We rent line-side equipment to assembly plants, and our customers want boxes of parts moved between benches without a driver.
We need a small trolley that follows magnetic tape on the floor, 300 a year.

1. Carry 30 kg at hand height, 600 to 800 mm above the floor, with the load's centre up to 150 mm above that surface. It must also take 30 kg low down. Box bases measure 300 × 250 mm.
2. Be at most 450 mm wide and 420 mm long, for our customers' aisles.
3. Weigh no more than 18 kg; one person lifts it into a van.
4. Follow our tape, 30 mm wide and 1.2 mm thick, round curves of 1 m radius. Start from rest against the edge of a crossing tape.
5. Run at 35 m/min or faster, and for 5 hours of stop-and-go work on a charge.
6. Work on dry indoor floors with 3 mm dips and 4% ramps, empty or full. Stay put on a ramp when switched off.
7. At the press of a button, go to the next marked stop and halt within 60 mm of it.
8. Have a large stop control near hand height. It must halt the full trolley within 300 mm on the level, without tipping it, whatever the software does.
9. Halt for an obstacle 500 mm ahead.
10. Charge from our 25.2 V, 3 A lithium chargers (5.5 × 2.1 mm barrel plug, centre positive), and never drive off while plugged in.
11. Units come back scratched and dirty. Load surfaces must not rust when scratched and wiped down. Wheels, motors and battery must change with hand tools, with the load carrier left in place.
12. The maker is a small sheet-metal shop with one welder and no press tools for metalwork.

The designer's answer:

**What the load and the floor ask**

1. *Design mass: 45 kg.* I allow 15 kg for the trolley and 30 kg for the load. Rolling drag on small wheels is taken as 3%, or 13 N. A start at 0.5 m/s² adds 45 × 0.5 = 22.5 N and a 4% ramp adds 18 N, so starting on the ramp takes about 53 N.

**Keeping two driven wheels on the floor**

2. *Six wheels, with the driven pair near the middle.* The trolley steers by their difference in speed. The tape sensors sit 150 mm ahead of the driven axle, so on a 1 m curve the tape moves 150² / 2000 = 11 mm off centre. Driven wheels at the rear, with two castors in front, would need only four wheels. But the sensors would then be 290 mm ahead and the tape 42 mm off, under only the outermost sensor.

3. *Each driven wheel shares a rocking arm with the rear castor of its side.* On a rigid six-wheel chassis a 3 mm dip lifts the driven wheel. Springs fail differently: starting full against a tape edge takes about 65 N, which needs 65 / 0.6 = 108 N on the tyres. Springs set for that would leave the castors 39 N of the empty trolley's 147 N. The arm shares out whatever weight is there.

4. *Wheel 58 mm ahead of the pivot, castor stem 82 mm behind.* With the castors trailing, the tyres take 294 × 145/213 × 92/150 = 123 N of a centred load, on top of about 72 N empty. That gives 117 N of grip full and 43 N empty, at a friction of 0.6. A 6 mm pin in 10 mm holes, 46 mm behind the pivot, ends the swing at 2.5° each way. That follows a dip of about 4.5 mm.

5. *The arm is a channel of 3 mm S235.* Only its inner leg runs forward to the motor. A 250 N knock on the tyre bends that leg's neck to about 250 × 35 / 162 = 54 MPa, and the tyre's 14.5 mm offset adds about 75 MPa of shear by twist. Where the leg leaves its bend I estimate about 200 MPa, against a yield of 235 MPa; this is to be tested. The arm turns in two plastic bushes on an 8 mm shoulder screw, in a 6061 block.

**Driving, and standing still without power**

6. *Two 36 mm planetary gear motors, 27:1, on 70 mm wheels.* At 182 rpm they give π × 0.07 × 182 = 40 m/min. The ramp start needs 53 × 0.035 / 2 = 0.93 N m a wheel. Steady climbing needs 0.54 N m. The motors give 1.5 N m peak and 0.7 N m rated. Encoders measure the wheels' travel.

7. *The wheel runs on its own bearing.* The gearbox shaft is rated for 150 N, and a 250 N knock exceeds that. A 6803 bearing in the hub therefore runs on a hollow steel stub axle, with its middle 4 mm from the tyre's. The shaft turns the hub through a 2 mm key and steadies it against tilting.

8. *Spring-applied brakes.* Each 0.04 N m brake holds 0.04 × 27 = 1.08 N m at the wheel, or 62 N for the pair. The ramp asks 18 N.

**A tall rack on a low chassis**

9. *Welded 304 rack of 20 mm wide tube with a 1 mm wall.* Bolted aluminium profile would need 16 rail-end joints that can work loose in hire use, and painted steel rusts where scratched. A 100 N sideways push at the top stresses the posts to only about 15 MPa. The top is 1.5 mm sheet at 690 mm. Four strips of 304 welded on it, 20 mm high, make a lip of 310 × 260 mm inside that keeps a 300 × 250 mm box in the middle; a knock would slide the box off a bare top. At full speed the box brings 0.67² / 2 = 0.22 J/kg against the lip, and tipping over it takes 9.81 × 0.045 = 0.44 J/kg. The tray lies at 115 mm inside a 40 mm rim, which stands 20 mm above it to keep boxes in.

10. *The load goes down through four pillars.* A 1.5 mm S235 shell carries the rack. Pillars 20 mm in diameter pass the load to a 3 mm pan, beside the front castors and over the pivot blocks. The rear rack screws sit behind the rear pillars, so the shell's walls act as beams and its rear corners are welded. I estimate about 120 MPa in the deck, to be tested.

11. *Bought castors, 30 × 16 mm, rated 20 kg.* A front one carries about 62 N.

**Reading the tape, and obeying the stop button**

12. *Eight Hall sensors at 10 mm pitch, each with a lamp.* They sit in an aluminium bracket, because a steel floor would draw off the tape's field.

13. *The stop button has two closed contacts.* One feeds the motor relay and the other a transistor ahead of it. Either cuts both motors and drops both brakes without software. The button faces upward on a welded 304 bracket at the front left, with its head 17 mm above the top, so that a palm meets the head first. A 250 N press bends the 2 mm bracket to about 250 × 19 / 43 = 110 MPa.

14. *A lithium battery with six cells in series, 22.2 V and 10 Ah, suits the 25.2 V charger.* The charge socket has a break contact that any plug opens, which disables the motors and keeps the brakes on.

15. *Most of the cable is enclosed.* The stop cable passes behind the apron of the button's bracket and runs inside the left post and front rim; the start cable runs down the right post, shows briefly at its foot and slips in under the front rim. Each motor lead is clipped to the pan, with a bow that follows the arm. A tunnel shuts wheels and motors off from the electrics.

**Making 300 a year without press tools**

- Rack tubes: sawn, drilled where needed and TIG welded, with vents in the closed rails.
- Shell, pan, arms, covers, brackets and lip: laser cut, and bent where needed at an inside radius of one thickness. The shell is powder coated; the other sheet parts of plain steel are zinc plated.
- Hubs, stub axles and pillars: turned. Pivot blocks: milled and reamed.
- Tyres: natural rubber cured on the hub, keyed by a groove and knurling. This needs a small mould.
- Motors, castors, switches, sensors and battery: bought.

**Order of assembly**

1. Weld the rack, drill its four mounting holes in a jig, then fit rivet nuts, buttons and cables.
2. Fit panel parts and pillars to the shell, screw it to the rack, and hang the controller under the deck.
3. Build each drive on the bench: block, arm, castor, motor and wheel.
4. Fit front castors, motor leads and tunnel to the pan.
5. Turn the rack over, screw on the pan, then plug in and screw on the drives.
6. Strap the battery to its cover, fit it, connect the plugs through the controller hatch and close up.

For service, a complete drive drops out after two M4 screws and one plug. The battery comes down on its cover after four M3 screws; four more open the hatch to its plug.

**Check against the brief**

1. Load: met by calculation, but missed for a tall, heavy load on top at full speed, and the stresses in the shell's deck and the swing arms are to be tested. The top is at 690 mm and the tray measures about 360 × 310 mm. Each sheet sags about 2 mm under 300 N spread over it.
2. Size: met without the scanner, 400 mm wide and 213 + 175 = 388 mm long over the stop button's bracket, or 195 + 25 + 175 = 395 mm over the front castors in their new place, swung forward. Whether the scanner fits within 420 mm is to be checked.
3. Mass: met so far, about 15.9 kg. That is 0.9 kg over my allowance and adds 2% to the forces above. The longer chassis and the scanner must share the other 2.1 kg.
4. Tape: the curve is met by geometry, with sensors out to 35 mm each side. Starting over the edge takes about 65 N against 86 N of peak pull; to be tested.
5. Speed: met, 40 m/min at the battery's nominal 22.2 V, but missed with a tall, heavy load on top. 35 m/min needs about 22.2 × 35 / 40 = 19.4 V; whether the pack holds that for five hours is to be worked out from its discharge curve. Run time: 222 Wh / 40 W = 5.5 h, and five hours leave 222 / 5 − 40 = 4.4 W for the scanner; to be tested on a real route.
6. Dips: 4.5 mm of travel when both sides dip together. Two front castors and two pivots make four supports, so a twisted floor can unload one; grip there is to be tested. Ramp drive and holding: met by calculation.
7. Stopping at marks: to be tested with the software.
8. Emergency stop: at most (62 + 13) / 45 = 1.7 m/s², or 0.13 m plus brake delay. With the load on top, braking lightens the tyres and they may skid, which lengthens the stop; distance to be tested. Tipping starts at about 2.3 m/s² with a centred load on top. A box at the front edge of a bare top, 50 mm further forward, would bring that down to about 1.8 m/s². The lip allows 5 mm, and a 250 N press on the button acts 50 mm ahead of the castors' wheels. With masses times heights of about 30 kg m, the two take off (294 × 0.005 + 250 × 0.05) / 30 = 0.5 m/s². That leaves 1.8 m/s², too close to 1.7 to show that it won't tip. The castors' new place, not in the model yet, adds (441 + 250) × 0.04 / 30 = 0.9 m/s² and is needed here too. The button's head is 33 mm wide at 707 mm; the buyer must say whether that is large enough.
9. Obstacles: the infrared sensors reach 800 mm; to be tested. They are not safety-rated. People share these aisles, so this need is missed until a safety-rated laser scanner also opens both stop circuits; its place, field and cost are to be worked out.
10. Charging: met, with 6 × 4.2 = 25.2 V and a 5 A socket for that plug; the diode behind it leaves the pack just short of full, which the run-time test must include. Interlock: met, by the break contact.
11. Surfaces: met, in bare 304. Service: met; for a front castor the pan comes off too, after three plugs behind the controller hatch and four M5 screws.
12. Shop: met for sheet and tube; the turned, milled and moulded parts need other machines or a supplier. The clinch parts need a press and the shell's studs a stud welder; the shop must be asked whether it has them.

**Trade-offs and open risks**

- If an obstruction stops the front castors dead at full speed, a full load on top comes close to overturning the trolley. The lip keeps a loose load from sliding off, so that it joins in the tipping. Tall, heavy loads belong in the tray, or run at 25 m/min. The brief allows neither limit, so the front castors, and the fronts of shell and pan with them, must go 40 mm further forward, where tipping takes about (185/145)² = 1.6 times the energy. How the pan's openings, the front pillars and the cables follow has to be worked out. The tape then moves 190² / 2000 = 18 mm off centre on a curve, and a full-speed run against a bar is to be tested. The controller's program, which is no part of this design, must hold 40 m/min by the encoders, since a full battery would otherwise bring (25.2 / 22.2)² = 1.3 times the energy into such a knock.
- The chassis rocks back 2.5° onto its stop pins under a light push, a start above about 1 m/s² with a full top, or a load far behind the middle. Starts are ramped to 0.5 m/s². Uphill on a 4% ramp that acts like 0.9 m/s², so little margin is left there with a full top. A gentler uphill start must be worked out for the controller's program.
- Empty, a slow push of about 35 N at the top can tilt the trolley. This stays open: the buyer has to name the push it must stand, and more would take wheels set further apart. A hand in a hurry may lean on the stop button as well as strike it, so the button faces upward at the front. A press there acts 50 mm ahead of the castors' wheels, and takes about 147 × 150 / 50 = 440 N to lift the rear.
- To push it by hand, it must be switched on so that the brakes lift.

The model below still lacks the castors' new place and the scanner. I won't release it for building until both are in.

design.py (build123d, millimetres) builds the pieces and their assembly, and ends with product, the parts list, where each made piece names the folder of its shop programs. Its other words: bodies: what moves as one, the first standing still; joins: how the copies of a body hold; joints: a tree, each at 0 in the pose drawn; holds_by: the pair that keeps a setting, or hand, or load; lifted: off the floor for this move; stops: copies that meet at the end of a range; rolls: how it runs on the floor; cables: drawn only; order: each copy with the way it comes from, and how far; show: about six seconds of the product at work; along: threaded on before the wire is fixed; in_place: wound, tied or threaded where it sits; carries: the load of its use; yearly: how many are made in a year; spec: the ratings, loads, sizes and flows of such a product; drives: what moves each axis; tools: tool points with their payload; tolerances: datums, sizes and fits that matter, by piece. Part 1 of 2:

FILE: design.py
"""Magnetic-tape AGV trolley: a stainless rack on a low steel chassis with four castors and two drive wheels, each of which shares a swing arm with a rear castor."""

import math

from build123d import *


# ---- Screws: clearance holes, and the holes of PEM-type clinch parts
M3_CLEAR, M4_CLEAR, M5_WIDE, M8_CLEAR = 3.4, 4.5, 5.8, 8.4
STANDOFF_D, M4_STANDOFF_D, CLINCH_D = 4.2, 7.1, 5.4

# ---- Bends
BEND_K = 0.38  # on the brake, at a radius of one thickness

# ---- Rubber grommets
GROMMETS = {8: (5, 12, 1.8), 10: (7, 14, 2)}  # hole in the sheet: bore, flange, thickness of the flange
GROMMET_D, WIDE_GROMMET_D = GROMMETS

# ---- Rack
RACK_W, RACK_D, RACK_Z, HEIGHT = 400, 350, 95, 690
TUBE, TUBE_R, RIM_H = 20, 2, 40
TUBE_WALL, SHELF_T = 1, 1.5
TRAY_DROP = 20  # from the rim's top to the tray floor
TRAY_LIP, TRAY_GAP = 12, 0.2
TOP_INSET = 0.5  # land for the stitch welds
LIP_IN, LIP_L, LIP_H, LIP_T = (310, 260), 240, 20, 2  # keeps a 300 x 250 box in the middle of the top; the corners stay open for wiping
PLATE, PLATE_T, PLATE_R = 50, 1.5, 8
VENT_D = 3  # lets the air out of a tube that is welded shut
MOUNT_X, MOUNT_Y, RIVET_NUT_D, RACK_GAP = 146, 162, 7, 2  # four M5 under the rim, drilled in one jig after welding
MOUNT_HOLE, RACK_WASHER = 7, (5.3, 10, 1)  # the deck's holes take 2 mm of error in either pitch
WIRE_X, WIRE_SAG, TWIN_T = 160, 5, 1.5  # the start button's flat twin cable leaves the right post's foot and slips in under the front rim
BUNG_T, BUNG_TIGHT, BUNG_IN, PAIR_D, TIE_W = 5, 0.6, 0.5, 3.6, 2.5  # a bung guides that cable and a tie takes its pull
STOP_CABLE_X, STOP_CABLE_Y, STOP_CABLE_Z = -165, -163, 120  # the stop button's cable stays inside the left post and the front rim
POST_L = HEIGHT - SHELF_T - RACK_Z
LONG_L, SHORT_L = RACK_W - 2 * TUBE, RACK_D - 2 * TUBE
POST_X, POST_Y = (RACK_W - TUBE) / 2, (RACK_D - TUBE) / 2
RAIL_Z = HEIGHT - SHELF_T - TUBE / 2
TRAY_Z = RACK_Z + RIM_H - TRAY_DROP
TRAY_W, TRAY_D = LONG_L - 2 * TRAY_GAP, SHORT_L - 2 * TRAY_GAP

# ---- Mushroom buttons, IEC 60947-5-1 size 22
MUSHROOM_HOLE, MUSHROOM_D, MUSHROOM_RISE, MUSHROOM_TRAVEL = 22.3, 33, 25, 4
COLLAR_H, CONTACT_DEEP, CONTACT_X = 7, 45, 12
MUSHROOM_X, MUSHROOM_Y, MUSHROOM_Z = (LONG_L - PLATE) / 2, TUBE_R - RACK_D / 2, RAIL_Z - (TUBE + PLATE) / 2
STOP_T, STOP_W, STOP_D, STOP_WALL, STOP_APRON, STOP_OFF = 2, 64, 38, 52, 70, 9  # the stop button's bracket; its apron covers contacts and cable
STOP_Y, STOP_Z = -(RACK_D + STOP_D) / 2, HEIGHT - 8  # the head stands above the top, but below the lip's edge
STOP_WIRE_Z = STOP_Z - CONTACT_DEEP - 16  # where the cable enters the left post

# ---- Chassis shell; every bend has an inside radius of one thickness
SHELL_W, SKIRT_Z = 356, 36
SHELL_D, SHELL_T, CORNER_GAP = 344, 1.5, 0.3
# The two rear corners pass the rack's load to the side walls: their gaps are TIG welded shut and dressed flush before coating
DECK_Z = RACK_Z - RACK_GAP
SHELL_H = DECK_Z - SKIRT_Z
WALL_H = SHELL_H - 2 * SHELL_T
FRONT_Y = -SHELL_D / 2
DECK_UNDER = DECK_Z - SHELL_T
DECK_WIRE_Y = -118
DECK_SLOT, DECK_SLOT_AT = (16, 10), (-163, -161)  # under the front rim; the stop cable's plug passes
COAT = 0.2  # what the panel's openings are cut larger for the powder

# ---- Front panel: x, and height above the shell's lower edge
TAB_W, TAB_H = 102, 15
LAMPS, LAMP_PITCH, LAMP_H, LAMP_HOLE = 8, 10, -5, 4
BUTTON_X, BUTTON_H, BUTTON_HOLE, BUTTON_DEEP = 117.5, 42.5, 12.2, 21
MODE_X, MODE_H, MODE_RIM, MODE_CUT = 18.5, 30, (20, 12), (18.2, 10)
POWER_AT, POWER_RIM, POWER_CUT = (89, 41), (21, 15), (19.2, 13)  # KCD1 rocker cut-out
ROCKER_DEEP, ROCKER_TABS = 19, 3.5
JACK_AT, JACK_HOLE, JACK_DEEP = (67.5, 41.5), 8.2, 15  # 5.5 x 2.1 barrel plug
JACK_BREAK = 2.8  # from its axis to the third tag
METER_AT, METER_RIM, METER_CUT, METER_DEEP = (82, 21.5), (38, 23), (35.2, 20.2), 16
EYE_X, EYE_H, EYE_HOLE, EMITTER_IN, EMITTER_HOLE = 119, 8.5, 9.5, 11, 6
SENSOR_DEEP, SENSOR_STUD, SENSOR_EAR = 20, 13, 3
PINHOLE_AT, PINHOLE_D = (167, 8), 3
LAMP_XS = [(i - (LAMPS - 1) / 2) * LAMP_PITCH for i in range(LAMPS)]

# ---- Guide bar
GUIDE_W, GUIDE_D, GUIDE_T, GUIDE_WALL, GUIDE_TALL = 96, 45, 1.5, 22, 35  # its walls reach up into the base pan
GUIDE_STUD_X, GUIDE_STUD_H, GUIDE_LIFT = 38, 14, 4
GUIDE_BOARD, GUIDE_SCREW_X, HALL_Y, LAMP_Y = (86, 34), 36, 10, -14
PCB_T = 1.6
GUIDE_Z, GUIDE_Y = SKIRT_Z - TAB_H + 1, FRONT_Y + SHELL_T
GUIDE_BOARD_Y = GUIDE_Y + 3.5 + GUIDE_BOARD[1] / 2
GUIDE_TOP = GUIDE_Z + GUIDE_LIFT + PCB_T

# ---- Base pan, recessed behind the shell's skirt
BASE_Z, BASE_T, BASE_GAP, FLANGE_H = 42, 3, 0.5, 20
BASE_W, BASE_D = SHELL_W - 2 * (SHELL_T + BASE_GAP), SHELL_D - 2 * (SHELL_T + BASE_GAP)
BASE_TOP = BASE_Z + BASE_T
WELL_X, WELL_L, MOTOR_SLOT = (120, 154), 78, 44  # the wheels' wells from x to x, their length, and the width of the slot that joins them
SENSOR_X, SENSOR_NOTCHES, GUIDE_SLOT = 102, ((127, 21), (137, 10)), GUIDE_W + 2  # the notches reach to this x and are this deep
PILLAR_X, PILLAR_Y, PILLAR_D, PILLAR_SCREW = 138, -140, 20, 6  # a pillar beside each front castor and one over each pivot block carry the deck
M4_THREAD, M5_THREAD = 9, 15
PILLAR_L = DECK_UNDER - BASE_TOP

# ---- Castors, each held by a nut: the front ones in the base pan, the rear ones in the swing arms
CASTOR_X, CASTOR_D, CASTOR_W, CASTOR_SWUNG = 160, 30, 16, -20
CASTOR_Y, CASTOR_TRAIL, CASTOR_T, STEM_L = -155, 10, 1.5, 15  # as far forward as the forks can swing behind the panel

# ---- Gear motor and wheel
AXLE_Y, WHEEL_D, WHEEL_W, RIM_D, TYRE_R = 10, 70, 20, 60, 3
GROOVE_W, GROOVE_DEEP = 8, 1.5  # the tyre is keyed into the rim's groove
MOTOR_X, MOTOR_D, GEARBOX_L, CAN_L, BRAKE_L, ENCODER_D, ENCODER_L = 124, 36, 33, 57, 16, 32, 14  # 36 mm planetary gear motor
BOSS_D, BOSS_L, MOTOR_RING, MOTOR_THREAD, MOTOR_PLUG, MOTOR_PLUG_UP = 22, 4.5, 28, 7, (18, 5), 19
SHAFT_D, SHAFT_L, COLLAR_D, COLLAR_L = 8, 25, 12, 15
KEY, KEY_L, KEY_IN_SHAFT, KEY_IN_HUB = 2, 8, 1.2, 1  # DIN 6885 A
BEARING_BORE, BEARING_D, BEARING_W, BEARING_SPLIT = 17, 26, 5, 20  # 6803: it lies in the hub and takes the wheel's load off the gearbox
STUB_FLANGE, STUB_BORE, STUB_RECESS, STUB_SLIP, SEAT_TIGHT = 4, 13, 2, 0.02, 0.02  # the hollow stub axle is centred on the gearbox's boss
HUB_OUT, DISH_D, RELIEF_D, RELIEF = 6, 38, 22, 0.5  # the dish clears the stub axle's flange and screws, the relief the inner ring
MOTOR_HOLES = [(MOTOR_RING / 2 * math.cos(math.radians(a)), MOTOR_RING / 2 * math.sin(math.radians(a))) for a in (45, 135, 225, 315)]
MOTOR_L = GEARBOX_L + CAN_L + BRAKE_L + ENCODER_L
AXLE_Z = WHEEL_D / 2
HUB_X, HUB_FLOOR = MOTOR_X + HUB_OUT, COLLAR_L - HUB_OUT  # the hub reaches past the shaft's end, so that the end screw clamps its floor to the collar
SEAT_DEEP = HUB_FLOOR - RELIEF
DISH_DEEP = SEAT_DEEP - BEARING_W
WHEEL_X = HUB_X + WHEEL_W / 2
KEY_SEAT = Plane((SHAFT_D / 2 - KEY_IN_SHAFT, 0, (COLLAR_L + SHAFT_L) / 2), x_dir=(0, 0, 1), z_dir=(1, 0, 0))

# ---- Swing arm, a channel under the base pan; lengths and heights count from its pivot, backward and upward
ARM_L, CASTOR_AT = 58, 82  # drive wheel ahead of the pivot, castor behind it: the tyres carry 49% of the weight empty, 44% laden
PIVOT_Z = 31
ARM_W, ARM_T, ARM_NOSE, WEB_END, WEB_LOW = 38, 3, 20, 53, -16
LEG_TOP, SEAT_R, DRIVER_HOLE, TAIL_LOW, CASTOR_PLATE_L = 8, 19, 11, 1, 26
ROOT_R = 6  # rounds the blank's inside corner where the leg that carries the wheel leaves its bend
PIVOT_D, PIVOT_BOLT_L, PIVOT_THREAD, PIVOT_NECK, PIVOT_NECK_D = 8, 40, 11, 2.6, 4.6  # ISO 7379
PIVOT_WASHER, PIVOT_SPACER, BUSH_D, BUSH_L, BUSH_FLANGE = 1.6, 3, 10, 10, 1  # the spacer bridges the bolt's neck, so that the whole nut has thread
SLIP, PRESS, BUSH_TIGHT, BOSS_PLAY = 0.03, 0.02, 0.03, 0.3  # play that comes off shafts; interference of dowels and of bushes; play round the gearbox's boss
BLOCK_W, BLOCK_L, BLOCK_NOSE, BLOCK_LOW, BLOCK_SCREWS, PILLAR_AT = 29.4, 72, 18, -7, (-11, 33), 15
DOWEL_X, DOWEL_D, DOWEL_L, DOWEL_PLAY = -9, 4, 10, 0.1  # a dowel beside each screw aims the wheel
STOP_AT, STOP_PIN_D, STOP_PIN_L, STOP_HOLE = 46, 6, 40, 10  # a pin through the block ends the swing in a wider hole of each leg
SWING = round(math.degrees((STOP_HOLE - STOP_PIN_D) / 2 / STOP_AT), 1)
ARM_X, PIVOT_Y = MOTOR_X + ARM_W / 2, AXLE_Y + ARM_L
LEG_ROOT, AXLE_UP, BLOCK_TOP = WEB_LOW + 2 * ARM_T, AXLE_Z - PIVOT_Z, BASE_Z - PIVOT_Z
DOWEL_IN = DOWEL_L - BASE_T
STUB_L = HUB_OUT + SEAT_DEEP - ARM_T
NOTCH_X, NOTCH_Y = MOTOR_X - 2, PIVOT_Y + BLOCK_L - BLOCK_NOSE  # the base pan's rear corners are cut away for the arms' tails

# ---- Tunnel that shuts wheels and motors off from the electrics
TUNNEL_T, TUNNEL_H, TUNNEL_IN, TUNNEL_FOOT, TUNNEL_SCREWS = 1.5, 35.5, 154.5, 169.5, (329, 50)
TUNNEL_END = WELL_L - 2 * BASE_GAP

# ---- Motor leads: each is clipped to the base pan, and the tunnel comes down over it with an open notch
LEAD_D, LEAD_X, LEAD_SLOT = 5, 55, 6
CLIP_W, CLIP_T, CLIP_SCREW, CLIP_END, CLIP_Y, CLIP_LIFT = 10, 1.2, 10.5, 15.5, -20.5, 6
CLIP_Z = BASE_Z + CLIP_LIFT
LEAD_Z = CLIP_Z + CLIP_T + LEAD_D / 2

# ---- Battery
BATTERY, BATTERY_Y = (180, 70, 42), 100
STRAP_W, STRAP_T, STRAP_FOOT, STRAP_SCREW, STRAP_PLAY, STRAP_LIP = 40, 1.5, 110, 102.5, 0.5, (100, 14)
PAD, PAD_SQUEEZE = (160, 30, 6), 2
HATCH, COVER, COVER_T, COVER_SCREWS = (224, 77), (230, 104), 1.5, (160, 91)
STRAP_IN, STRAP_SIDE = BATTERY[0] / 2 + STRAP_PLAY, BATTERY[1] / 2 + STRAP_PLAY
STRAP_H = BATTERY[2] + PAD[2] - PAD_SQUEEZE + STRAP_T

# ---- Controller, hung under the deck with its parts downward, over a hatch of its own
CONTROLLER, CONTROLLER_Y, CONTROLLER_DROP, PCB_HOLE = (160, 80), -76, 8, 3.2
CONTROLLER_HOLES = [(s * x, y) for x, y in ((76, -36), (25, -36), (76, 36), (30, 36)) for s in (-1, 1)]
CONTROLLER_FACE = DECK_Z - CONTROLLER_DROP - PCB_T
CONTROLLER_HATCH, CONTROLLER_COVER, CONTROLLER_COVER_SCREWS = (168, 88), (196, 96), (182, 70)
XH_PITCH, XH_H, VH_PITCH, VH_H, VH_HOLE = 2.5, 9.8, 3.96, 16.5, 1.7  # JST XH and VH, header with its plug
XT_PITCH, XT_H, XT_HOLE = 5, 19, 1.8  # XT30, socket with its plug
PLUGS = {"battery": (70, 23), "switch": (70, 6), "charge": (68, -14), "guide": (0, -33), "stop": (-66, -23), "start": (66, -33),
         "motor": (12.5, 34), "mode": (34.5, -33), "obstacle": (45, -33), "button": (56, -33)}  # the last four stand left and right

SIDES = (-1, 1)
UP, DOWN, FRONT, BACK, LEFT, RIGHT = (0, 0, 1), (0, 0, -1), (0, -1, 0), (0, 1, 0), (-1, 0, 0), (1, 0, 0)
ON, UNDER = (Align.CENTER, Align.CENTER, Align.MIN), (Align.CENTER, Align.CENTER, Align.MAX)


# ======== Sketches that several pieces share

def bend(centre, start, end, t):
    """Section of a right-angled bend about centre, from direction start to direction end."""
    with BuildSketch() as section:
        Circle(2 * t)
        Circle(t, mode=Mode.SUBTRACT)
        Rectangle(2 * t, 2 * t, align=(Align.MIN, Align.MIN), mode=Mode.INTERSECT)
    return Plane(centre, start, Vector(start).cross(Vector(end))) * section.sketch


def upright(origin, normal):
    """The plane of a wall, seen from where its normal points, with y upward."""
    return Plane(origin, Vector(UP).cross(Vector(normal)), normal)


def wall(length, height, holes=(), hole_d=CLINCH_D):
    with BuildSketch() as face:
        Rectangle(length, height, align=(Align.CENTER, Align.MIN))
        for spot in holes:
            with Locations(spot):
                Circle(hole_d / 2, mode=Mode.SUBTRACT)
    return face.sketch


def tube_section(height):
    with BuildSketch() as section:
        RectangleRounded(TUBE, height, TUBE_R)
        RectangleRounded(TUBE - 2 * TUBE_WALL, height - 2 * TUBE_WALL, TUBE_R - TUBE_WALL, mode=Mode.SUBTRACT)
    return section.sketch


def hexagon(across):
    with BuildSketch() as face:
        RegularPolygon(across / 2, 6, major_radius=False)
    return face.sketch


# ======== Rack: stainless, TIG welded

def make_rear_post():
    with BuildPart() as post:
        extrude(tube_section(TUBE), POST_L)
    return post.part


def make_front_post():
    with BuildPart() as post:
        extrude(tube_section(TUBE), POST_L)
        with Locations(Plane((0, TUBE / 2, MUSHROOM_Z - RACK_Z), z_dir=BACK)):
            Hole(GROMMET_D / 2, 2 * TUBE_WALL)  # the button's wires go in here
    return post.part


def make_stop_button_post():
    with BuildPart() as post:
        add(make_rear_post())
        with Locations(Plane((0, -TUBE / 2, STOP_WIRE_Z - RACK_Z), z_dir=FRONT)):
            Hole(GROMMET_D / 2, 2 * TUBE_WALL)  # the button's cable goes in here, under its bracket
        with Locations(Plane((TUBE / 2, 0, STOP_CABLE_Z - RACK_Z), z_dir=RIGHT)):
            Hole(WIDE_GROMMET_D / 2, 2 * TUBE_WALL)  # the cable crosses into the front rim
    return post.part


VENT = [(0, 0, VENT_D)]
NUT_HOLES = [(s * MOUNT_X, POST_Y - MOUNT_Y, RIVET_NUT_D) for s in SIDES]
CABLE_HOLE = [(STOP_CABLE_X, POST_Y + STOP_CABLE_Y, GROMMET_D)]  # in the rear rim it is a vent


def rail(length, height, holes=VENT):
    with BuildPart() as tube:
        extrude(Plane.YZ * tube_section(height), length / 2, both=True)
        for x, y, d in holes:
            with Locations(Plane((x, y, -height / 2), z_dir=DOWN)):
                Hole(d / 2, 2 * TUBE_WALL)
    return tube.part


def make_long_top_rail():
    return rail(LONG_L, TUBE)


def make_short_top_rail():
    return rail(SHORT_L, TUBE)


def make_long_rim():
    return rail(LONG_L, RIM_H, CABLE_HOLE + NUT_HOLES)


def make_short_rim():
    return rail(SHORT_L, RIM_H)


def make_top_sheet():
    with BuildPart() as sheet:
        with BuildSketch():
            RectangleRounded(RACK_W - 2 * TOP_INSET, RACK_D - 2 * TOP_INSET, TUBE_R - TOP_INSET)
        extrude(amount=SHELF_T)
    return sheet.part


def make_tray_floor():
    t = SHELF_T
    with BuildPart() as tray:
        Box(TRAY_W - 4 * t, TRAY_D - 4 * t, t, align=UNDER)
        for way, far, length in ((FRONT, TRAY_D, TRAY_W), (BACK, TRAY_D, TRAY_W), (LEFT, TRAY_W, TRAY_D), (RIGHT, TRAY_W, TRAY_D)):
            out = Vector(way)
            extrude(bend(out * (far / 2 - 2 * t) + Vector(0, 0, -2 * t), UP, way, t), length / 2 - 2 * t, both=True)
            extrude(upright(out * far / 2 + Vector(0, 0, -TRAY_LIP), way) * wall(length - 4 * t, TRAY_LIP - 2 * t), -t)
    return tray.part


def make_button_plate():
    with BuildPart() as plate:
        with BuildSketch() as face:
            Rectangle(PLATE, PLATE)
            fillet(face.vertices().group_by(Axis.Y)[0].sort_by(Axis.X)[0], PLATE_R)
            Circle(MUSHROOM_HOLE / 2, mode=Mode.SUBTRACT)
        extrude(amount=-PLATE_T)
    return plate.part


def make_stop_bracket():
    """A channel, open downward: its rear wall is welded to post and rail."""
    t = STOP_T
    with BuildPart() as bracket:
        Box(STOP_W, STOP_D - 4 * t, t, align=UNDER)
        for way, high in ((FRONT, STOP_APRON), (BACK, STOP_WALL)):
            out = Vector(way)
            extrude(bend(out * (STOP_D / 2 - 2 * t) + Vector(0, 0, -2 * t), UP, way, t), STOP_W / 2, both=True)
            extrude(upright(out * STOP_D / 2 + Vector(0, 0, -high), way) * wall(STOP_W, high - 2 * t), -t)
        fillet(bracket.edges().filter_by(Axis.Y).group_by(Axis.Z)[0], 5)
        with Locations((STOP_OFF, 0, 0)):
            Hole(MUSHROOM_HOLE / 2, t)
    return bracket.part


def make_top_lip():
    with BuildPart() as lip:
        with BuildSketch(Plane.XZ) as face:
            Rectangle(LIP_L, LIP_H, align=(Align.CENTER, Align.MIN))
            fillet(face.vertices().group_by(Axis.Y)[-1], 5)
        extrude(amount=LIP_T / 2, both=True)
    return lip.part


def make_post_bung():
    with BuildPart() as bung:
        with BuildSketch():
            side = TUBE - 2 * TUBE_WALL + BUNG_TIGHT
            RectangleRounded(side, side, TUBE_R)
            Circle(PAIR_D / 2, mode=Mode.SUBTRACT)
        extrude(amount=BUNG_T)
    return bung.part


# ======== Chassis

CASTOR_SPOTS = [(s * x, y) for x, y in ((CASTOR_X, CASTOR_Y), (ARM_X, PIVOT_Y + CASTOR_AT)) for s in SIDES]
PILLAR_SPOTS = [(s * x, y) for x, y in ((PILLAR_X, PILLAR_Y), (ARM_X, PIVOT_Y + PILLAR_AT)) for s in SIDES]
PILLARS = [Location((x, y, BASE_TOP), (0, 0, 90 * (y > 0))) for x, y in PILLAR_SPOTS]  # a pillar's two screws lie along the nearest wall
PILLAR_SCREWS = [tuple((pillar * Pos(s * PILLAR_SCREW, 0)).position)[:2] for pillar in PILLARS for s in SIDES]
STANDOFF_SPOTS = [(x, CONTROLLER_Y + y) for x, y in CONTROLLER_HOLES]


def shell_deck():
    with BuildSketch() as deck:
        Rectangle(SHELL_W - 4 * SHELL_T, SHELL_D - 4 * SHELL_T)
        with GridLocations(2 * MOUNT_X, 2 * MOUNT_Y, 2, 2):
            Circle(MOUNT_HOLE / 2, mode=Mode.SUBTRACT)
        with Locations((WIRE_X, DECK_WIRE_Y)):
            Circle(WIDE_GROMMET_D / 2, mode=Mode.SUBTRACT)
        with Locations(DECK_SLOT_AT):
            RectangleRounded(*DECK_SLOT, 2, mode=Mode.SUBTRACT)
        with Locations(*PILLAR_SCREWS):
            Circle(M4_CLEAR / 2, mode=Mode.SUBTRACT)
        with Locations(*STANDOFF_SPOTS):
            Circle(STANDOFF_D / 2, mode=Mode.SUBTRACT)
    return deck.sketch


def shell_front():
    with BuildSketch() as front:
        Rectangle(SHELL_W, WALL_H, align=(Align.CENTER, Align.MIN))
        Rectangle(TAB_W, TAB_H, align=(Align.CENTER, Align.MAX))
        fillet(front.vertices().group_by(Axis.Y)[0], 1)
        rounds = [((x, LAMP_H), LAMP_HOLE) for x in LAMP_XS] + [(JACK_AT, JACK_HOLE), (PINHOLE_AT, PINHOLE_D)]
        windows = [(POWER_AT, POWER_CUT), (METER_AT, METER_CUT)]
        for s in SIDES:
            rounds += [((s * BUTTON_X, BUTTON_H), BUTTON_HOLE), ((s * EYE_X, EYE_H), EYE_HOLE), ((s * (EYE_X - EMITTER_IN), EYE_H), EMITTER_HOLE)]
            windows += [((s * MODE_X, MODE_H), MODE_CUT)]
        for spot, d in rounds:
            with Locations(spot):
                Circle((d + COAT) / 2, mode=Mode.SUBTRACT)
        for spot, (w, h) in windows:
            with Locations(spot):
                Rectangle(w + COAT, h + COAT, mode=Mode.SUBTRACT)
    return front.sketch


def shell_rear():
    return wall(SHELL_W, WALL_H)


def shell_side():
    return wall(SHELL_D - 2 * (SHELL_T + CORNER_GAP), WALL_H)


def make_chassis_shell():
    t = SHELL_T
    with BuildPart() as shell:
        extrude(Plane.XY.offset(SHELL_H - t) * shell_deck(), t)
        for way, far, length, face in ((FRONT, SHELL_D, SHELL_W, shell_front()), (BACK, SHELL_D, SHELL_W, shell_rear()),
                                       (LEFT, SHELL_W, SHELL_D, shell_side()), (RIGHT, SHELL_W, SHELL_D, shell_side())):
            extrude(bend(Vector(way) * (far / 2 - 2 * t) + Vector(0, 0, WALL_H), UP, way, t), length / 2 - 2 * t, both=True)
            extrude(upright(Vector(way) * far / 2, way) * face, -t)
    return shell.part


def make_castor_pillar():
    with BuildPart() as pillar:
        Cylinder(PILLAR_D / 2, PILLAR_L, align=ON)
        chamfer(pillar.edges().filter_by(GeomType.CIRCLE), 0.4)
        Cylinder(2.5, M5_THREAD, align=ON, mode=Mode.SUBTRACT)  # M5
        Cylinder(2.1, M5_THREAD + 3, align=ON, mode=Mode.SUBTRACT)
        with Locations(*[(s * PILLAR_SCREW, 0, PILLAR_L) for s in SIDES]):
            Hole(2, M4_THREAD)  # M4
            Hole(1.65, M4_THREAD + 3)
    return pillar.part


HATCH_SCREWS = [(sx * w / 2, y + sy * deep / 2) for y, (w, deep) in ((BATTERY_Y, COVER_SCREWS), (CONTROLLER_Y, CONTROLLER_COVER_SCREWS)) for sx in SIDES for sy in SIDES]
TUNNEL_SPOTS = [(sx * TUNNEL_SCREWS[0] / 2, AXLE_Y + sy * TUNNEL_SCREWS[1] / 2) for sx in SIDES for sy in SIDES]
BLOCK_SPOTS, DOWEL_SPOTS = [[(s * ARM_X + x, PIVOT_Y + u) for s in SIDES for u in BLOCK_SCREWS] for x in (0, DOWEL_X)]
CLIP_SPOTS = [(s * (LEAD_X + CLIP_SCREW), CLIP_Y) for s in SIDES]
FLOOR_W, FLOOR_D, SIDE_L = BASE_W - 4 * BASE_T, BASE_D - 2 * BASE_T, BASE_D / 2 + NOTCH_Y
BASE_FLANGES = (*[((s, 0, 0), (s * FLOOR_W / 2, NOTCH_Y - SIDE_L / 2, 0), SIDE_L) for s in SIDES], (BACK, (0, FLOOR_D - BASE_D / 2, 0), 2 * NOTCH_X))  # way, root, length


def base_floor():
    """The floor of the base pan without its drilled holes."""
    with BuildSketch() as floor:
        with Locations((0, -BASE_D / 2)):
            Rectangle(FLOOR_W, SIDE_L, align=(Align.CENTER, Align.MIN))
            Rectangle(2 * NOTCH_X, FLOOR_D, align=(Align.CENTER, Align.MIN))
        with Locations((0, AXLE_Y)):
            Rectangle(sum(WELL_X), MOTOR_SLOT, mode=Mode.SUBTRACT)
            with GridLocations(sum(WELL_X), 0, 2, 1):
                RectangleRounded(WELL_X[1] - WELL_X[0], WELL_L, 3, mode=Mode.SUBTRACT)
        with Locations((0, -BASE_D / 2)):
            Rectangle(GUIDE_SLOT, BASE_D + 2 * CONTROLLER_Y, mode=Mode.SUBTRACT)  # the guide bar fills it
            for x, deep in SENSOR_NOTCHES:
                with GridLocations(SENSOR_X + x, 0, 2, 1):
                    RectangleRounded(x - SENSOR_X, 2 * deep, 1.5, mode=Mode.SUBTRACT)
        for y, size in ((BATTERY_Y, HATCH), (CONTROLLER_Y, CONTROLLER_HATCH)):
            with Locations((0, y)):
                RectangleRounded(*size, 2, mode=Mode.SUBTRACT)
        for spots, d in ((BLOCK_SPOTS, CLINCH_D), (CLIP_SPOTS, M4_STANDOFF_D), (PILLAR_SPOTS, M5_WIDE), (CASTOR_SPOTS[:2], M8_CLEAR)):
            with Locations(*spots):
                Circle(d / 2, mode=Mode.SUBTRACT)
    return floor.sketch


def make_base_pan():
    t = BASE_T
    with BuildPart() as pan:
        extrude(base_floor(), t)
        for way, root, length in BASE_FLANGES:
            centre = Vector(root) + Vector(0, 0, 2 * t)
            extrude(bend(centre, DOWN, way, t), length / 2, both=True)
            extrude(upright(centre + Vector(way) * 2 * t, way) * wall(length, FLANGE_H - 2 * t), -t)
        with Locations(*[(x, y, t) for x, y in HATCH_SCREWS + TUNNEL_SPOTS]):
            Hole(1.5, t)  # M3
        with Locations(*[(x, y, t) for x, y in DOWEL_SPOTS]):
            Hole((DOWEL_D + DOWEL_PLAY) / 2, t)
    return pan.part


def tunnel_wall(way):
    """A long wall of the tunnel; the front one has a keyhole notch for each motor's lead."""
    with BuildSketch() as face:
        add(wall(2 * (TUNNEL_IN + TUNNEL_T), TUNNEL_H - 2 * TUNNEL_T - CORNER_GAP))
        if way == FRONT:
            with Locations(*[(s * LEAD_X, LEAD_Z - BASE_TOP - CORNER_GAP) for s in SIDES]):
                Circle(GROMMET_D / 2, mode=Mode.SUBTRACT)
                Rectangle(LEAD_SLOT, GROMMET_D, align=(Align.CENTER, Align.MAX), mode=Mode.SUBTRACT)
    return face.sketch


def make_wheel_tunnel():
    t = TUNNEL_T
    x, y, eaves = TUNNEL_IN - t, WELL_L / 2 - t, TUNNEL_H - 2 * t
    with BuildPart() as tunnel:
        with Locations((0, 0, TUNNEL_H)):
            Box(2 * x, 2 * y, t, align=UNDER)
        for s in SIDES:
            extrude(bend((0, s * y, eaves), UP, (0, s, 0), t), x, both=True)
            extrude(upright((0, s * (y + 2 * t), CORNER_GAP), (0, s, 0)) * tunnel_wall((0, s, 0)), -t)
            extrude(bend((s * x, 0, eaves), UP, (s, 0, 0), t), y, both=True)
            with Locations((s * (TUNNEL_IN + t / 2), 0, 2 * t)):
                Box(t, TUNNEL_END, eaves - 2 * t, align=ON)
            extrude(bend((s * (TUNNEL_IN + 2 * t), 0, 2 * t), DOWN, (-s, 0, 0), t), TUNNEL_END / 2, both=True)
            with Locations((s * (TUNNEL_IN + 2 * t + TUNNEL_FOOT) / 2, 0, 0)):
                Box(TUNNEL_FOOT - TUNNEL_IN - 2 * t, TUNNEL_END, t, align=ON)
        with Locations((0, 0, t)), GridLocations(*TUNNEL_SCREWS, 2, 2):
            Hole(M4_CLEAR / 2, t)  # wide for its M3, across the bends
    return tunnel.part


def cover(size, screws, more=()):
    with BuildPart() as lid:
        with BuildSketch():
            RectangleRounded(*size, 5)
            with GridLocations(*screws, 2, 2):
                Circle(M3_CLEAR / 2, mode=Mode.SUBTRACT)
            for spot in more:
                with Locations(spot):
                    Circle(M4_CLEAR / 2, mode=Mode.SUBTRACT)
        extrude(amount=COVER_T)
    return lid.part


def make_service_cover():
    return cover(COVER, COVER_SCREWS, [(s * STRAP_SCREW, 0) for s in SIDES])


def make_controller_cover():
    return cover(CONTROLLER_COVER, CONTROLLER_COVER_SCREWS)


def make_battery_strap():
    t = STRAP_T
    with BuildPart() as strap:
        with Locations((0, 0, STRAP_H)):
            Box(2 * (STRAP_IN - t), 2 * (STRAP_SIDE - t), t, align=UNDER)
        for s in SIDES:
            extrude(bend((0, s * (STRAP_SIDE - t), STRAP_H - 2 * t), UP, (0, s, 0), t), STRAP_LIP[0] / 2, both=True)
            with Locations((0, s * (STRAP_SIDE + t / 2), STRAP_H - 2 * t)):
                Box(STRAP_LIP[0], t, STRAP_LIP[1] - 2 * t, align=UNDER)
            extrude(bend((s * (STRAP_IN - t), 0, STRAP_H - 2 * t), UP, (s, 0, 0), t), STRAP_W / 2, both=True)
            with Locations((s * (STRAP_IN + t / 2), 0, 2 * t)):
                Box(t, STRAP_W, STRAP_H - 4 * t, align=ON)
            extrude(bend((s * (STRAP_IN + 2 * t), 0, 2 * t), DOWN, (-s, 0, 0), t), STRAP_W / 2, both=True)
            with Locations((s * (STRAP_IN + 2 * t + STRAP_FOOT) / 2, 0, 0)):
                Box(STRAP_FOOT - STRAP_IN - 2 * t, STRAP_W, t, align=ON)
            with Locations((s * STRAP_SCREW, 0, t)):
                Hole(CLINCH_D / 2, t)
    return strap.part


def make_battery_pad():
    with BuildPart() as pad:
        with BuildSketch():
            RectangleRounded(*PAD[:2], 3)
        extrude(amount=PAD[2])
    return pad.part


# ======== Guide bar

def guide_floor():
    with BuildSketch() as floor:
        with Locations((0, GUIDE_D / 2)):
            Rectangle(GUIDE_W - 4 * GUIDE_T, GUIDE_D - 4 * GUIDE_T)
        with Locations(*[(s * GUIDE_SCREW_X, GUIDE_BOARD_Y - GUIDE_Y) for s in SIDES]):
            Circle(STANDOFF_D / 2, mode=Mode.SUBTRACT)
    return floor.sketch


def guide_front():
    rise = SKIRT_Z - GUIDE_Z - 2 * GUIDE_T
    with BuildSketch() as front:
        Rectangle(GUIDE_W, GUIDE_TALL - 2 * GUIDE_T, align=(Align.CENTER, Align.MIN))
        fillet(front.vertices().group_by(Axis.Y)[-1], 3)
        with Locations(*[(x, rise + LAMP_H) for x in LAMP_XS]):
            Circle(LAMP_HOLE / 2, mode=Mode.SUBTRACT)
        with Locations(*[(s * GUIDE_STUD_X, rise + GUIDE_STUD_H) for s in SIDES]):
            SlotOverall(7, 5, rotation=90, mode=Mode.SUBTRACT)  # sets the lamps behind their holes
    return front.sketch


def guide_walls():
    """For each wall: the way it faces, the middle of its lower edge, the length of its bend, and its face."""
    long, short, high = GUIDE_W - 4 * GUIDE_T, GUIDE_D - 4 * GUIDE_T, GUIDE_WALL - 2 * GUIDE_T
    side = wall(GUIDE_D - 2 * (GUIDE_T + CORNER_GAP), high)
    return [(LEFT, (-GUIDE_W / 2, GUIDE_D / 2), short, side), (RIGHT, (GUIDE_W / 2, GUIDE_D / 2), short, side),
            (BACK, (0, GUIDE_D), long, wall(GUIDE_W, high)), (FRONT, (0, 0), long, guide_front())]


def make_guide_bracket():
    t = GUIDE_T
    with BuildPart() as bracket:
        extrude(guide_floor(), t)
        for way, (x, y), length, face in guide_walls():
            extrude(bend(Vector(x, y, 2 * t) - Vector(way) * 2 * t, DOWN, way, t), length / 2, both=True)
            extrude(upright((x, y, 2 * t), way) * face, -t)
    return bracket.part


def board(size, holes):
    with BuildPart() as bare:
        with BuildSketch():
            Rectangle(*size)
            with Locations(*holes):
                Circle(PCB_HOLE / 2, mode=Mode.SUBTRACT)
        extrude(amount=PCB_T)
    return bare.part


def make_guide_board():
    return board(GUIDE_BOARD, [(s * GUIDE_SCREW_X, 0) for s in SIDES])


def on_board(plug, side=1):
    """The controller hangs turned over, so its own x runs to the left."""
    return -side * PLUGS[plug][0], PLUGS[plug][1]


def make_controller_board():
    with BuildPart() as bare:
        add(board(CONTROLLER, CONTROLLER_HOLES))
        for plug, pitch, d in (("battery", XT_PITCH, XT_HOLE), ("switch", VH_PITCH, VH_HOLE)):
            with Locations(on_board(plug)), GridLocations(pitch, 0, 2, 1):
                Hole(d / 2)
    return bare.part


# ======== Drive

def arm_web():
    with BuildSketch() as web:
        with Locations((0, -ARM_NOSE)):
            Rectangle(ARM_W - 4 * ARM_T, ARM_NOSE + WEB_END, align=(Align.CENTER, Align.MIN))
        with Locations(*[(0, u) for u in (*BLOCK_SCREWS, PILLAR_AT)]):
            Circle(DRIVER_HOLE / 2, mode=Mode.SUBTRACT)  # the screws of block and pillar go in through these
    return web.sketch


def arm_leg(inner):
    """A leg without its drilled holes: x runs backward from the pivot, y up. Its tail rises over the castor's wheel; the inner one goes on forward to the motor's seat."""
    low, high, nose, neck = AXLE_UP - SEAT_R, AXLE_UP + SEAT_R, -ARM_L - SEAT_R, SEAT_R / 2 - ARM_L
    plate, end, knee = CASTOR_AT - CASTOR_PLATE_L / 2, CASTOR_AT + CASTOR_PLATE_L / 2, WEB_END + 2 * ARM_T
    tail = [(knee, LEG_ROOT), (plate, TAIL_LOW), (end, TAIL_LOW), (end, BLOCK_TOP), (plate - ARM_T, BLOCK_TOP), (knee, LEG_TOP)]
    seat = [(neck, high), (nose, high), (nose, low), (neck, low), (-ARM_NOSE - ROOT_R, LEG_ROOT)]
    with BuildSketch() as leg:
        Polygon(*tail, *([(-ARM_NOSE - ARM_T, LEG_TOP), *seat] if inner else [(-ARM_NOSE, LEG_TOP), (-ARM_NOSE, LEG_ROOT)]), align=None)
        if inner:
            fillet([v for v in leg.vertices() if v.X < neck + 1], 15)
            with Locations((-ARM_L, AXLE_UP)):
                Circle((BOSS_D + BOSS_PLAY) / 2, mode=Mode.SUBTRACT)
        else:
            fillet([v for v in leg.vertices() if v.X < 0 < v.Y], 5)
    return leg.sketch


def root_round(s):
    """The round at the root of the leg on side s. It is cut in the flat, so it wraps round the bend."""
    t, centre = ARM_T, Vector(s * (ARM_W / 2 - 2 * ARM_T), -ARM_NOSE - ROOT_R, LEG_ROOT)
    with BuildPart() as corner:
        extrude(bend(centre, DOWN, (s, 0, 0), t), ROOT_R, dir=BACK)
        for a in map(math.radians, range(0, 91, 10)):
            outward = Vector(s, 0, 0).rotate(Axis.Y, s * math.degrees(ROOT_R * (1 - math.cos(a)) / (t + BEND_K * t)))
            with BuildSketch(Plane(centre + outward * 1.5 * t + Vector(BACK) * ROOT_R * math.sin(a), BACK, outward.cross(Vector(BACK)))):
                Rectangle(2 * ROOT_R, 2 * t, align=(Align.MAX, Align.CENTER))
        loft(mode=Mode.SUBTRACT)
    return corner.solids().sort_by(Axis.Z)[-1]


def swing_arm(side):
    t = ARM_T
    with BuildPart() as arm:
        extrude(Plane.XY.offset(WEB_LOW) * arm_web(), t)
        for s in SIDES:
            extrude(bend((s * (ARM_W / 2 - 2 * t), (WEB_END - ARM_NOSE) / 2, LEG_ROOT), DOWN, (s, 0, 0), t), (ARM_NOSE + WEB_END) / 2, both=True)
            extrude(Plane.YZ.offset(s * (ARM_W - t) / 2) * arm_leg(s != side), t / 2, both=True)
        add(root_round(-side))
        with Locations(Plane((-side * ARM_W / 2, 0, 0), z_dir=(-side, 0, 0))):
            CounterSinkHole(PIVOT_D / 2, PIVOT_D / 2 + 0.4, counter_sink_angle=90)
        with Locations(Plane((0, STOP_AT, 0), z_dir=RIGHT)):
            Hole(STOP_HOLE / 2)
        with Locations(*[Plane((0, u - ARM_L, AXLE_UP + v), z_dir=RIGHT) for u, v in MOTOR_HOLES]):
            Hole(M3_CLEAR / 2)
    return arm.part


def make_left_swing_arm():
    return swing_arm(-1)


def make_right_swing_arm():
    return swing_arm(1)


def make_castor_plate():
    with BuildPart() as plate:
        with BuildSketch():
            RectangleRounded(ARM_W - ARM_T, CASTOR_PLATE_L, 1)  # it covers half of each leg's edge, and the welds fill the open corners
            Circle(M8_CLEAR / 2, mode=Mode.SUBTRACT)
        extrude(amount=ARM_T)
    return plate.part


def make_stub_axle():
    seat = (BEARING_BORE - STUB_SLIP) / 2
    with BuildPart() as stub:
        Cylinder(MOTOR_D / 2, STUB_FLANGE, align=ON)
        Cylinder(seat, STUB_L, align=ON)
        chamfer(stub.edges().group_by(Axis.Z)[-1], 0.4)
        Cylinder(BOSS_D / 2, STUB_RECESS, align=ON, mode=Mode.SUBTRACT)  # 22 H7
        chamfer(stub.edges().group_by(Axis.Z)[0].sort_by(SortBy.RADIUS)[0], 0.3)
        Hole(STUB_BORE / 2)
        with Locations(*MOTOR_HOLES):
            Hole(M3_CLEAR / 2)
    return stub.part


def make_wheel_hub():
    bore, seat = SHAFT_D / 2, (BEARING_D - SEAT_TIGHT) / 2  # 8 H7, 26 N7
    with BuildPart() as hub:
        with BuildSketch(Plane.XZ) as half:
            Polygon((DISH_D / 2, 0), (RIM_D / 2, 0), (RIM_D / 2, WHEEL_W), (bore, WHEEL_W), (bore, HUB_FLOOR), (RELIEF_D / 2, HUB_FLOOR), (RELIEF_D / 2, SEAT_DEEP),
                    (seat, SEAT_DEEP), (seat, DISH_DEEP), (DISH_D / 2, DISH_DEEP), align=None)
            chamfer([half.vertices().sort_by_distance(mouth)[0] for mouth in ((bore, HUB_FLOOR), (seat, DISH_DEEP))], 0.4)
            with Locations((RIM_D / 2, WHEEL_W / 2)):
                Rectangle(2 * GROOVE_DEEP, GROOVE_W, mode=Mode.SUBTRACT)  # the lands beside it are knurled
        revolve(axis=Axis.Z)
        Box(bore + KEY_IN_HUB, KEY, WHEEL_W, align=(Align.MIN, Align.CENTER, Align.MIN), mode=Mode.SUBTRACT)
    return hub.part


def make_tyre():
    with BuildPart() as tyre:
        Cylinder(WHEEL_D / 2, WHEEL_W)
        fillet(tyre.edges().filter_by(GeomType.CIRCLE), TYRE_R)
        Hole(RIM_D / 2)
        Cylinder(RIM_D / 2, GROOVE_W)
        Hole(RIM_D / 2 - GROOVE_DEEP)
    return tyre.part


def make_pivot_block():
    with BuildPart() as block:
        with Locations((0, -BLOCK_NOSE, BLOCK_LOW)):
            Box(BLOCK_W, BLOCK_L, BLOCK_TOP - BLOCK_LOW, align=(Align.CENTER, Align.MIN, Align.MIN))
        for way in (LEFT, RIGHT):
            with Locations(Plane(Vector(way) * BLOCK_W / 2, z_dir=way)):
                CounterSinkHole(BUSH_D / 2, BUSH_D / 2 + 0.4, counter_sink_angle=90)
        with Locations(*[(0, u, BLOCK_TOP) for u in BLOCK_SCREWS]):
            Hole(M4_CLEAR / 2)
        with Locations(*[(DOWEL_X, u, BLOCK_TOP) for u in BLOCK_SCREWS]):
            CounterSinkHole((DOWEL_D - PRESS) / 2, DOWEL_D / 2 + 0.3, DOWEL_IN, counter_sink_angle=90)
            Hole((DOWEL_D - 0.2) / 2)
        with Locations((0, PILLAR_AT, BLOCK_TOP)):
            Hole(DRIVER_HOLE / 2)
        with Locations(Plane((BLOCK_W / 2, STOP_AT, 0), z_dir=RIGHT)):
            CounterSinkHole(STOP_PIN_D / 2, STOP_PIN_D / 2 + 0.4, counter_sink_angle=90)
    return block.part


def ring(inside, outside, height):
    with BuildPart() as part:
        Cylinder(outside / 2, height, align=ON)
        Hole(inside / 2)
    return part.part


# ======== Bought units

def make_gear_motor():
    with BuildPart() as motor:
        Cylinder(MOTOR_D / 2, MOTOR_L - ENCODER_L, align=UNDER)  # gearbox, can and brake
        Cylinder(ENCODER_D / 2, MOTOR_L, align=UNDER)  # the encoder under its cap
        fillet(motor.edges().group_by(Axis.Z)[0], 1.5)
        with Locations((0, MOTOR_PLUG_UP / 2, ENCODER_L / 2 - MOTOR_L)):
            Box(MOTOR_PLUG[0], MOTOR_PLUG_UP, MOTOR_PLUG[1])  # eight-way plug
        Cylinder((BOSS_D - STUB_SLIP) / 2, BOSS_L, align=ON)
        chamfer(motor.edges().group_by(Axis.Z)[-1], 0.3)
        Cylinder(COLLAR_D / 2 + SLIP, 2 * COLLAR_L + 0.2, mode=Mode.SUBTRACT)
        with Locations(*MOTOR_HOLES):
            Cylinder(1.5, MOTOR_THREAD, align=UNDER, mode=Mode.SUBTRACT)
    return motor.part


def make_wheel_key():
    with BuildPart() as key:
        with BuildSketch():
            SlotOverall(KEY_L, KEY)
        extrude(amount=KEY)
        chamfer(key.edges().filter_by(Plane.XY), 0.2)
    return key.part


def make_motor_shaft():
    with BuildPart() as shaft:
        Cylinder(COLLAR_D / 2, 2 * COLLAR_L)
        Cylinder((SHAFT_D - SLIP) / 2, SHAFT_L, align=ON)
        chamfer(shaft.edges().group_by(Axis.Z)[-1], 0.4)
        with BuildSketch(KEY_SEAT):
            SlotOverall(KEY_L, KEY)
        extrude(amount=KEY, mode=Mode.SUBTRACT)
        with Locations((0, 0, SHAFT_L)):
            Hole(1.5, MOTOR_THREAD + 1)  # M3
    return shaft.part


def make_castor_stem():
    with BuildPart() as stem:
        Cylinder(4, STEM_L, align=ON)
        chamfer(stem.edges().group_by(Axis.Z)[-1], 0.8)
        extrude(hexagon(12), -3)
        with Locations((0, 0, -3)):
            Cylinder(11, 2.2, align=UNDER)  # upper ball race
        Cylinder(2.5, 9.1, align=UNDER)  # king pin, riveted under the fork
        with Locations((0, 0, -8.1)):
            Cylinder(4, 1, align=UNDER)
    return stem.part


def make_castor_fork():
    axle, crown, inside = CASTOR_D / 2 - BASE_Z, -6.5, CASTOR_W + 0.8
    with BuildPart() as fork:
        with BuildSketch(Plane.YZ):
            with Locations((CASTOR_TRAIL, axle)):
                Circle(4.5)
            with Locations((0, crown - 2)):
                Rectangle(22, 4)
            make_hull()
        extrude(amount=inside / 2 + CASTOR_T, both=True)
        with Locations((0, 0, crown - CASTOR_T)):
            Box(inside, 2 * CASTOR_D, CASTOR_D, align=UNDER, mode=Mode.SUBTRACT)
        with Locations((0, 0, crown - CASTOR_T)):
            Cylinder(12, CASTOR_T + 1.25, align=ON)  # lower ball race
        Hole(2.55, 10)
        with Locations(Plane((0, CASTOR_TRAIL, axle), z_dir=RIGHT)):
            Cylinder(2, inside + 2 * CASTOR_T)
            for s in SIDES:
                with Locations((0, 0, s * (inside / 2 + CASTOR_T + 0.4))):
                    Cylinder(3, 0.8)  # rivet heads
    return fork.part


def make_castor_wheel():
    with BuildPart() as wheel:
        Cylinder(CASTOR_D / 2, CASTOR_W)
        fillet(wheel.edges().filter_by(GeomType.CIRCLE), 5)
        Cylinder(4, CASTOR_W + 0.6)
        Hole(2.05)
    return wheel.part


def make_mushroom_body():
    with BuildPart() as body:
        Cylinder(14.5, COLLAR_H, align=ON)
        fillet(body.edges().group_by(Axis.Z)[-1], 1.2)
        Cylinder(11, 13, align=UNDER)
        with Locations((0, 0, COLLAR_H)):
            Hole(9.1, 2 * MUSHROOM_TRAVEL + 2)
    return body.part


def make_mushroom_head():
    skirt, brim = COLLAR_H + MUSHROOM_TRAVEL, (MUSHROOM_D / 2, MUSHROOM_RISE - 6)
    with BuildPart() as head:
        with BuildSketch(Plane.XZ) as half:
            with BuildLine():
                Polyline((0, MUSHROOM_RISE), (0, 1.5), (9, 1.5), (9, skirt), (MUSHROOM_D / 2, skirt), brim)
                TangentArc((0, MUSHROOM_RISE), brim, tangent=(1, 0))
            make_face()
            fillet(half.vertices().group_by(Axis.X)[-1].sort_by(Axis.Y)[-1], 3)
        revolve(axis=Axis.Z)
    return head.part


def make_mushroom_nut():
    with BuildPart() as nut:
        Cylinder(14.5, 6, align=UNDER)
        with PolarLocations(14.5, 12):
            Hole(1.4)
        Hole(11)
    return nut.part


def contact_block(poles):
    with BuildPart() as block:
        with Locations((0, 0, -13)):
            Box(29, 29, 6, align=UNDER)  # clips on the button's end
            fillet(block.edges().filter_by(Axis.Z), 2)
            Box(36, 20, CONTACT_DEEP - 13, align=UNDER)
        with Locations(Plane((0, 0, -CONTACT_DEEP), RIGHT, DOWN)), GridLocations(2 * CONTACT_X, 10, 2, poles):
            Hole(2, 1)  # the wires go in here
    return block.part


def make_panel_button():
    with BuildPart() as body:
        Cylinder(8, 4, align=ON)
        fillet(body.edges().group_by(Axis.Z)[-1], 1.5)
        Cylinder(6, 10, align=UNDER)
        Cylinder(5, BUTTON_DEEP - 5, align=UNDER)
        with GridLocations(5, 0, 2, 1):
            Box(0.5, 2.8, BUTTON_DEEP, align=UNDER)  # solder tags
        with Locations((0, 0, 4)):
            Hole(4.8, 4)
    return body.part


def make_button_cap():
    with BuildPart() as cap:
        Cylinder(4.75, 6.5, align=ON)
        fillet(cap.edges().group_by(Axis.Z)[-1], 1.5)
    return cap.part


def panel_nut(d, across, height):
    with BuildPart() as nut:
        extrude(hexagon(across), -height)
        Hole(d / 2)
    return nut.part


def snap_case(rim, cut, deep):
    """A case that snaps into a rectangular cut-out from the front."""
    with BuildPart() as case:
        with BuildSketch():
            RectangleRounded(*rim, 1)
        extrude(amount=2)
        chamfer(case.faces().sort_by(Axis.Z)[-1].edges(), 0.4)
        Box(cut[0] - 0.2, cut[1] - 0.2, deep, align=UNDER)
        with BuildSketch(Plane.XZ):
            end = cut[0] / 2 - 0.1
            Polygon((end, -SHELL_T), (end, -8), (end + 0.6, -SHELL_T - 0.2), align=None)
            mirror(about=Plane.YZ)
        extrude(amount=cut[1] / 4, both=True)
    return case.part


def rocker_switch(rim, cut):
    with BuildPart() as housing:
        add(snap_case(rim, cut, ROCKER_DEEP - 7))
        with GridLocations(2 * ROCKER_TABS, 0, 2, 1):
            Box(0.8, 4.8, ROCKER_DEEP, align=UNDER)  # push-on tabs
        with Locations((0, 0, -3)):
            Box(cut[0] - 2.3, cut[1] - 1.9, 6, align=ON, mode=Mode.SUBTRACT)
    return housing.part


def rocker(cut):
    half = cut[0] / 2 - 1.2
    with BuildPart() as paddle:
        with BuildSketch(Plane.XZ):
            Polygon((-half, -3), (half, -3), (half, 2.2), (0, 2.4), (1 - half, 5), (-half, 2), align=None)
        extrude(amount=cut[1] / 2 - 1, both=True)
    return paddle.part


def make_voltmeter():
    with BuildPart() as meter:
        add(snap_case(METER_RIM, METER_CUT, METER_DEEP))
        with Locations((0, 0, 2)):
            Box(METER_RIM[0] - 3, METER_RIM[1] - 3, 1.5, align=UNDER, mode=Mode.SUBTRACT)
    return meter.part

def make_voltmeter_window():
    with BuildPart() as window:
        with Locations((0, 0, 0.5)):
            Box(METER_RIM[0] - 3, METER_RIM[1] - 3, 1.3, align=ON)
        with BuildSketch(Plane.XY.offset(1.8)):  # three seven-segment digits
            with GridLocations(10.5, 0, 3, 1):
                with GridLocations(0, 6.4, 1, 3):
                    SlotOverall(5, 1.2)
                with GridLocations(6.4, 6.4, 2, 2):
                    SlotOverall(5, 1.2, rotation=90)
        extrude(amount=-0.3, mode=Mode.SUBTRACT)
    return window.part


def make_charge_socket():
    with BuildPart() as jack:
        Cylinder(5.5, 2, align=ON)
        chamfer(jack.edges().group_by(Axis.Z)[-1], 0.5)
        Cylinder(4, JACK_DEEP - 4, align=UNDER)
        with GridLocations(4, 0, 2, 1):
            Box(0.5, 2.2, JACK_DEEP, align=UNDER)
        with Locations((0, -JACK_BREAK)):
            Box(2.2, 0.5, JACK_DEEP, align=UNDER)  # tag of the contact that a plug opens
        with Locations((0, 0, 2)):
            Hole(2.9, 10)
        with Locations((0, 0, -8)):
            Cylinder(1, 9, align=ON)  # centre pin
    return jack.part


def make_obstacle_sensor():
    """The receiver's lens stands on the origin, the emitter at -x, the ear at +x."""
    with BuildPart() as sensor:
        with Locations((-EMITTER_IN / 2 + 1, 0)):
            Box(EMITTER_IN + 12, 10, SENSOR_DEEP, align=UNDER)
        with Locations((SENSOR_STUD - 2, 0)):
            Box(12, 10, SENSOR_EAR, align=UNDER)
        with Locations((SENSOR_STUD, 0)):
            CounterBoreHole(M3_CLEAR / 2, 2.5, 1.2)  # clears the stud's flange
        Cylinder(EYE_HOLE / 2 - 0.25, SHELL_T, align=ON)
        with Locations((-EMITTER_IN, 0)):
            Cylinder(EMITTER_HOLE / 2 - 0.25, SHELL_T, align=ON)
    return sensor.part


def make_guide_lamp():
    reach = GUIDE_BOARD_Y + LAMP_Y - FRONT_Y
    with BuildPart() as lamp:
        Box(4.6, 5, 6, align=ON)
        with Locations(Plane((0, 0, SKIRT_Z + LAMP_H - GUIDE_TOP), z_dir=FRONT)):
            Cylinder(1.5, reach, align=ON)
        fillet(lamp.edges().sort_by(Axis.Y)[0], 1.3)
    return lamp.part


def xh_plug(ways):
    with BuildPart() as plug:
        with Locations((0, -0.5)):
            Box((ways - 1) * XH_PITCH + 4.9, 5.8, 7, align=ON)
        Box((ways - 1) * XH_PITCH + 3.2, 4.1, XH_H, align=ON)
        with Locations((0, 2.2, 3)), GridLocations((ways - 1) * XH_PITCH + 1, 0, 2, 1):
            Box(0.8, 1, XH_H - 3, align=ON)  # keys
    return plug.part


def make_power_plug():
    with BuildPart() as plug:
        with Locations((0, -0.5)):
            Box(VH_PITCH + 3.9, 8.5, 3.2, align=ON)
        Box(VH_PITCH + 3.9, 5.5, VH_H, align=ON)
        with Locations((0, -3.7, 0)):
            Box(4, 2.1, VH_H - 2, align=ON)  # latch
    return plug.part


def make_battery_plug():
    with BuildPart() as plug:
        Box(2 * XT_PITCH + 0.2, 5.2, XT_H, align=ON)
        fillet(plug.edges().filter_by(Axis.Z).group_by(Axis.X)[0], 2.2)  # the round side keys it
    return plug.part


def make_battery():
    with BuildPart() as pack:
        Box(*BATTERY, align=ON)
        fillet(pack.edges(), 4)
    return pack.part


def grommet(d, t):
    bore, flange, lip = GROMMETS[d]
    with BuildPart() as ring_:
        with Locations((0, 0, 0), (0, 0, -t - lip)):
            Cylinder(flange / 2, lip, align=ON)
        fillet(ring_.edges().filter_by(GeomType.CIRCLE), 0.7)
        Cylinder(d / 2, t, align=UNDER)
        Hole(bore / 2)
    return ring_.part


def make_cable_tie():
    with BuildPart() as tie:
        Cylinder(PAIR_D / 2 + 1, TIE_W, align=ON)
        with Locations((0, PAIR_D / 2 + 2.5)):
            Box(4.5, 4, TIE_W, align=ON)  # head
        Hole(PAIR_D / 2)
    return tie.part


def make_lead_clip():
    r = LEAD_D / 2 + CLIP_T
    with BuildPart() as clip:
        with BuildSketch(Plane.XZ):
            Rectangle(CLIP_END, 2 * CLIP_T, align=(Align.MIN, Align.MIN))
            with Locations((0, r)):
                Circle(r)
                Circle(LEAD_D / 2, mode=Mode.SUBTRACT)
        extrude(amount=CLIP_W / 2, both=True)
        with Locations((CLIP_SCREW, 0)):
            Hole(2.2)
    return clip.part


# ======== Standard parts

BUTTON_HEADS = {3: (5.7, 1.65, 2), 4: (7.6, 2.2, 2.5), 5: (9.5, 2.75, 3)}  # ISO 7380: head, height, key


def button_screw(d, length):
    head, high, key = BUTTON_HEADS[d]
    with BuildPart() as screw:
        with BuildSketch(Plane.XZ):
            with BuildLine():
                Polyline((0.65 * key, high), (0, high), (0, -length), (0.4 * d, -length), (d / 2, 0.1 * d - length), (d / 2, 0), (head / 2, 0), (head / 2, 0.15 * high))
                RadiusArc((head / 2, 0.15 * high), (0.65 * key, high), -0.6 * head)
            make_face()
        revolve(axis=Axis.Z)
        extrude(Plane.XY.offset(high) * hexagon(key), -0.6 * high, mode=Mode.SUBTRACT)
    return screw.part


def make_pivot_bolt():
    with BuildPart() as bolt:
        Cylinder((PIVOT_D - SLIP) / 2, PIVOT_BOLT_L, align=UNDER)
        chamfer(bolt.edges().group_by(Axis.Z)[0], 0.3)
        Cylinder(PIVOT_NECK_D / 2, PIVOT_BOLT_L + PIVOT_NECK, align=UNDER)
        with Locations((0, 0, -PIVOT_BOLT_L - PIVOT_NECK)):
            Cylinder(3, PIVOT_THREAD - PIVOT_NECK, align=UNDER)
        Cylinder(6.5, 5.5, align=ON)
        extrude(Plane.XY.offset(5.5) * hexagon(4), -3.3, mode=Mode.SUBTRACT)
    return bolt.part


def lock_nut(d, across, body, height):
    with BuildPart() as nut:
        extrude(hexagon(across), body)
        Cylinder(0.47 * across, height, align=ON)
        Hole(d / 2)
    return nut.part


def flanged(bore, outside, length, flange, flange_t):
    """A sleeve from z = 0 down, under a flange."""
    with BuildPart() as sleeve:
        Cylinder(outside / 2, length, align=UNDER)
        Cylinder(flange / 2, flange_t, align=ON)
        Hole(bore / 2)
    return sleeve.part


def make_castor_nut():
    with BuildPart() as nut:
        extrude(hexagon(13), 8)
        Cylinder(8.95, 1.2, align=ON)
        with Locations((0, 0, 1.2)):
            Cone(8.95, 6.5, 1.1, align=ON)
        Hole(4)
    return nut.part


def make_block_dowel():
    with BuildPart() as pin:
        Cylinder(DOWEL_D / 2, DOWEL_L, align=ON)
        chamfer(pin.edges().filter_by(GeomType.CIRCLE), 0.4)
    return pin.part


def make_stop_pin():
    with BuildPart() as pin:
        Cylinder(STOP_PIN_D / 2, STOP_PIN_L, align=UNDER)
        chamfer(pin.edges().filter_by(GeomType.CIRCLE), 1.3, 0.6)
        Hole(STOP_PIN_D / 2 - 1.2)
        with Locations((0, -STOP_PIN_D / 2)):
            Box(0.72, STOP_PIN_D, STOP_PIN_L, align=UNDER, mode=Mode.SUBTRACT)  # the slot lies in the line of the load
    return pin.part
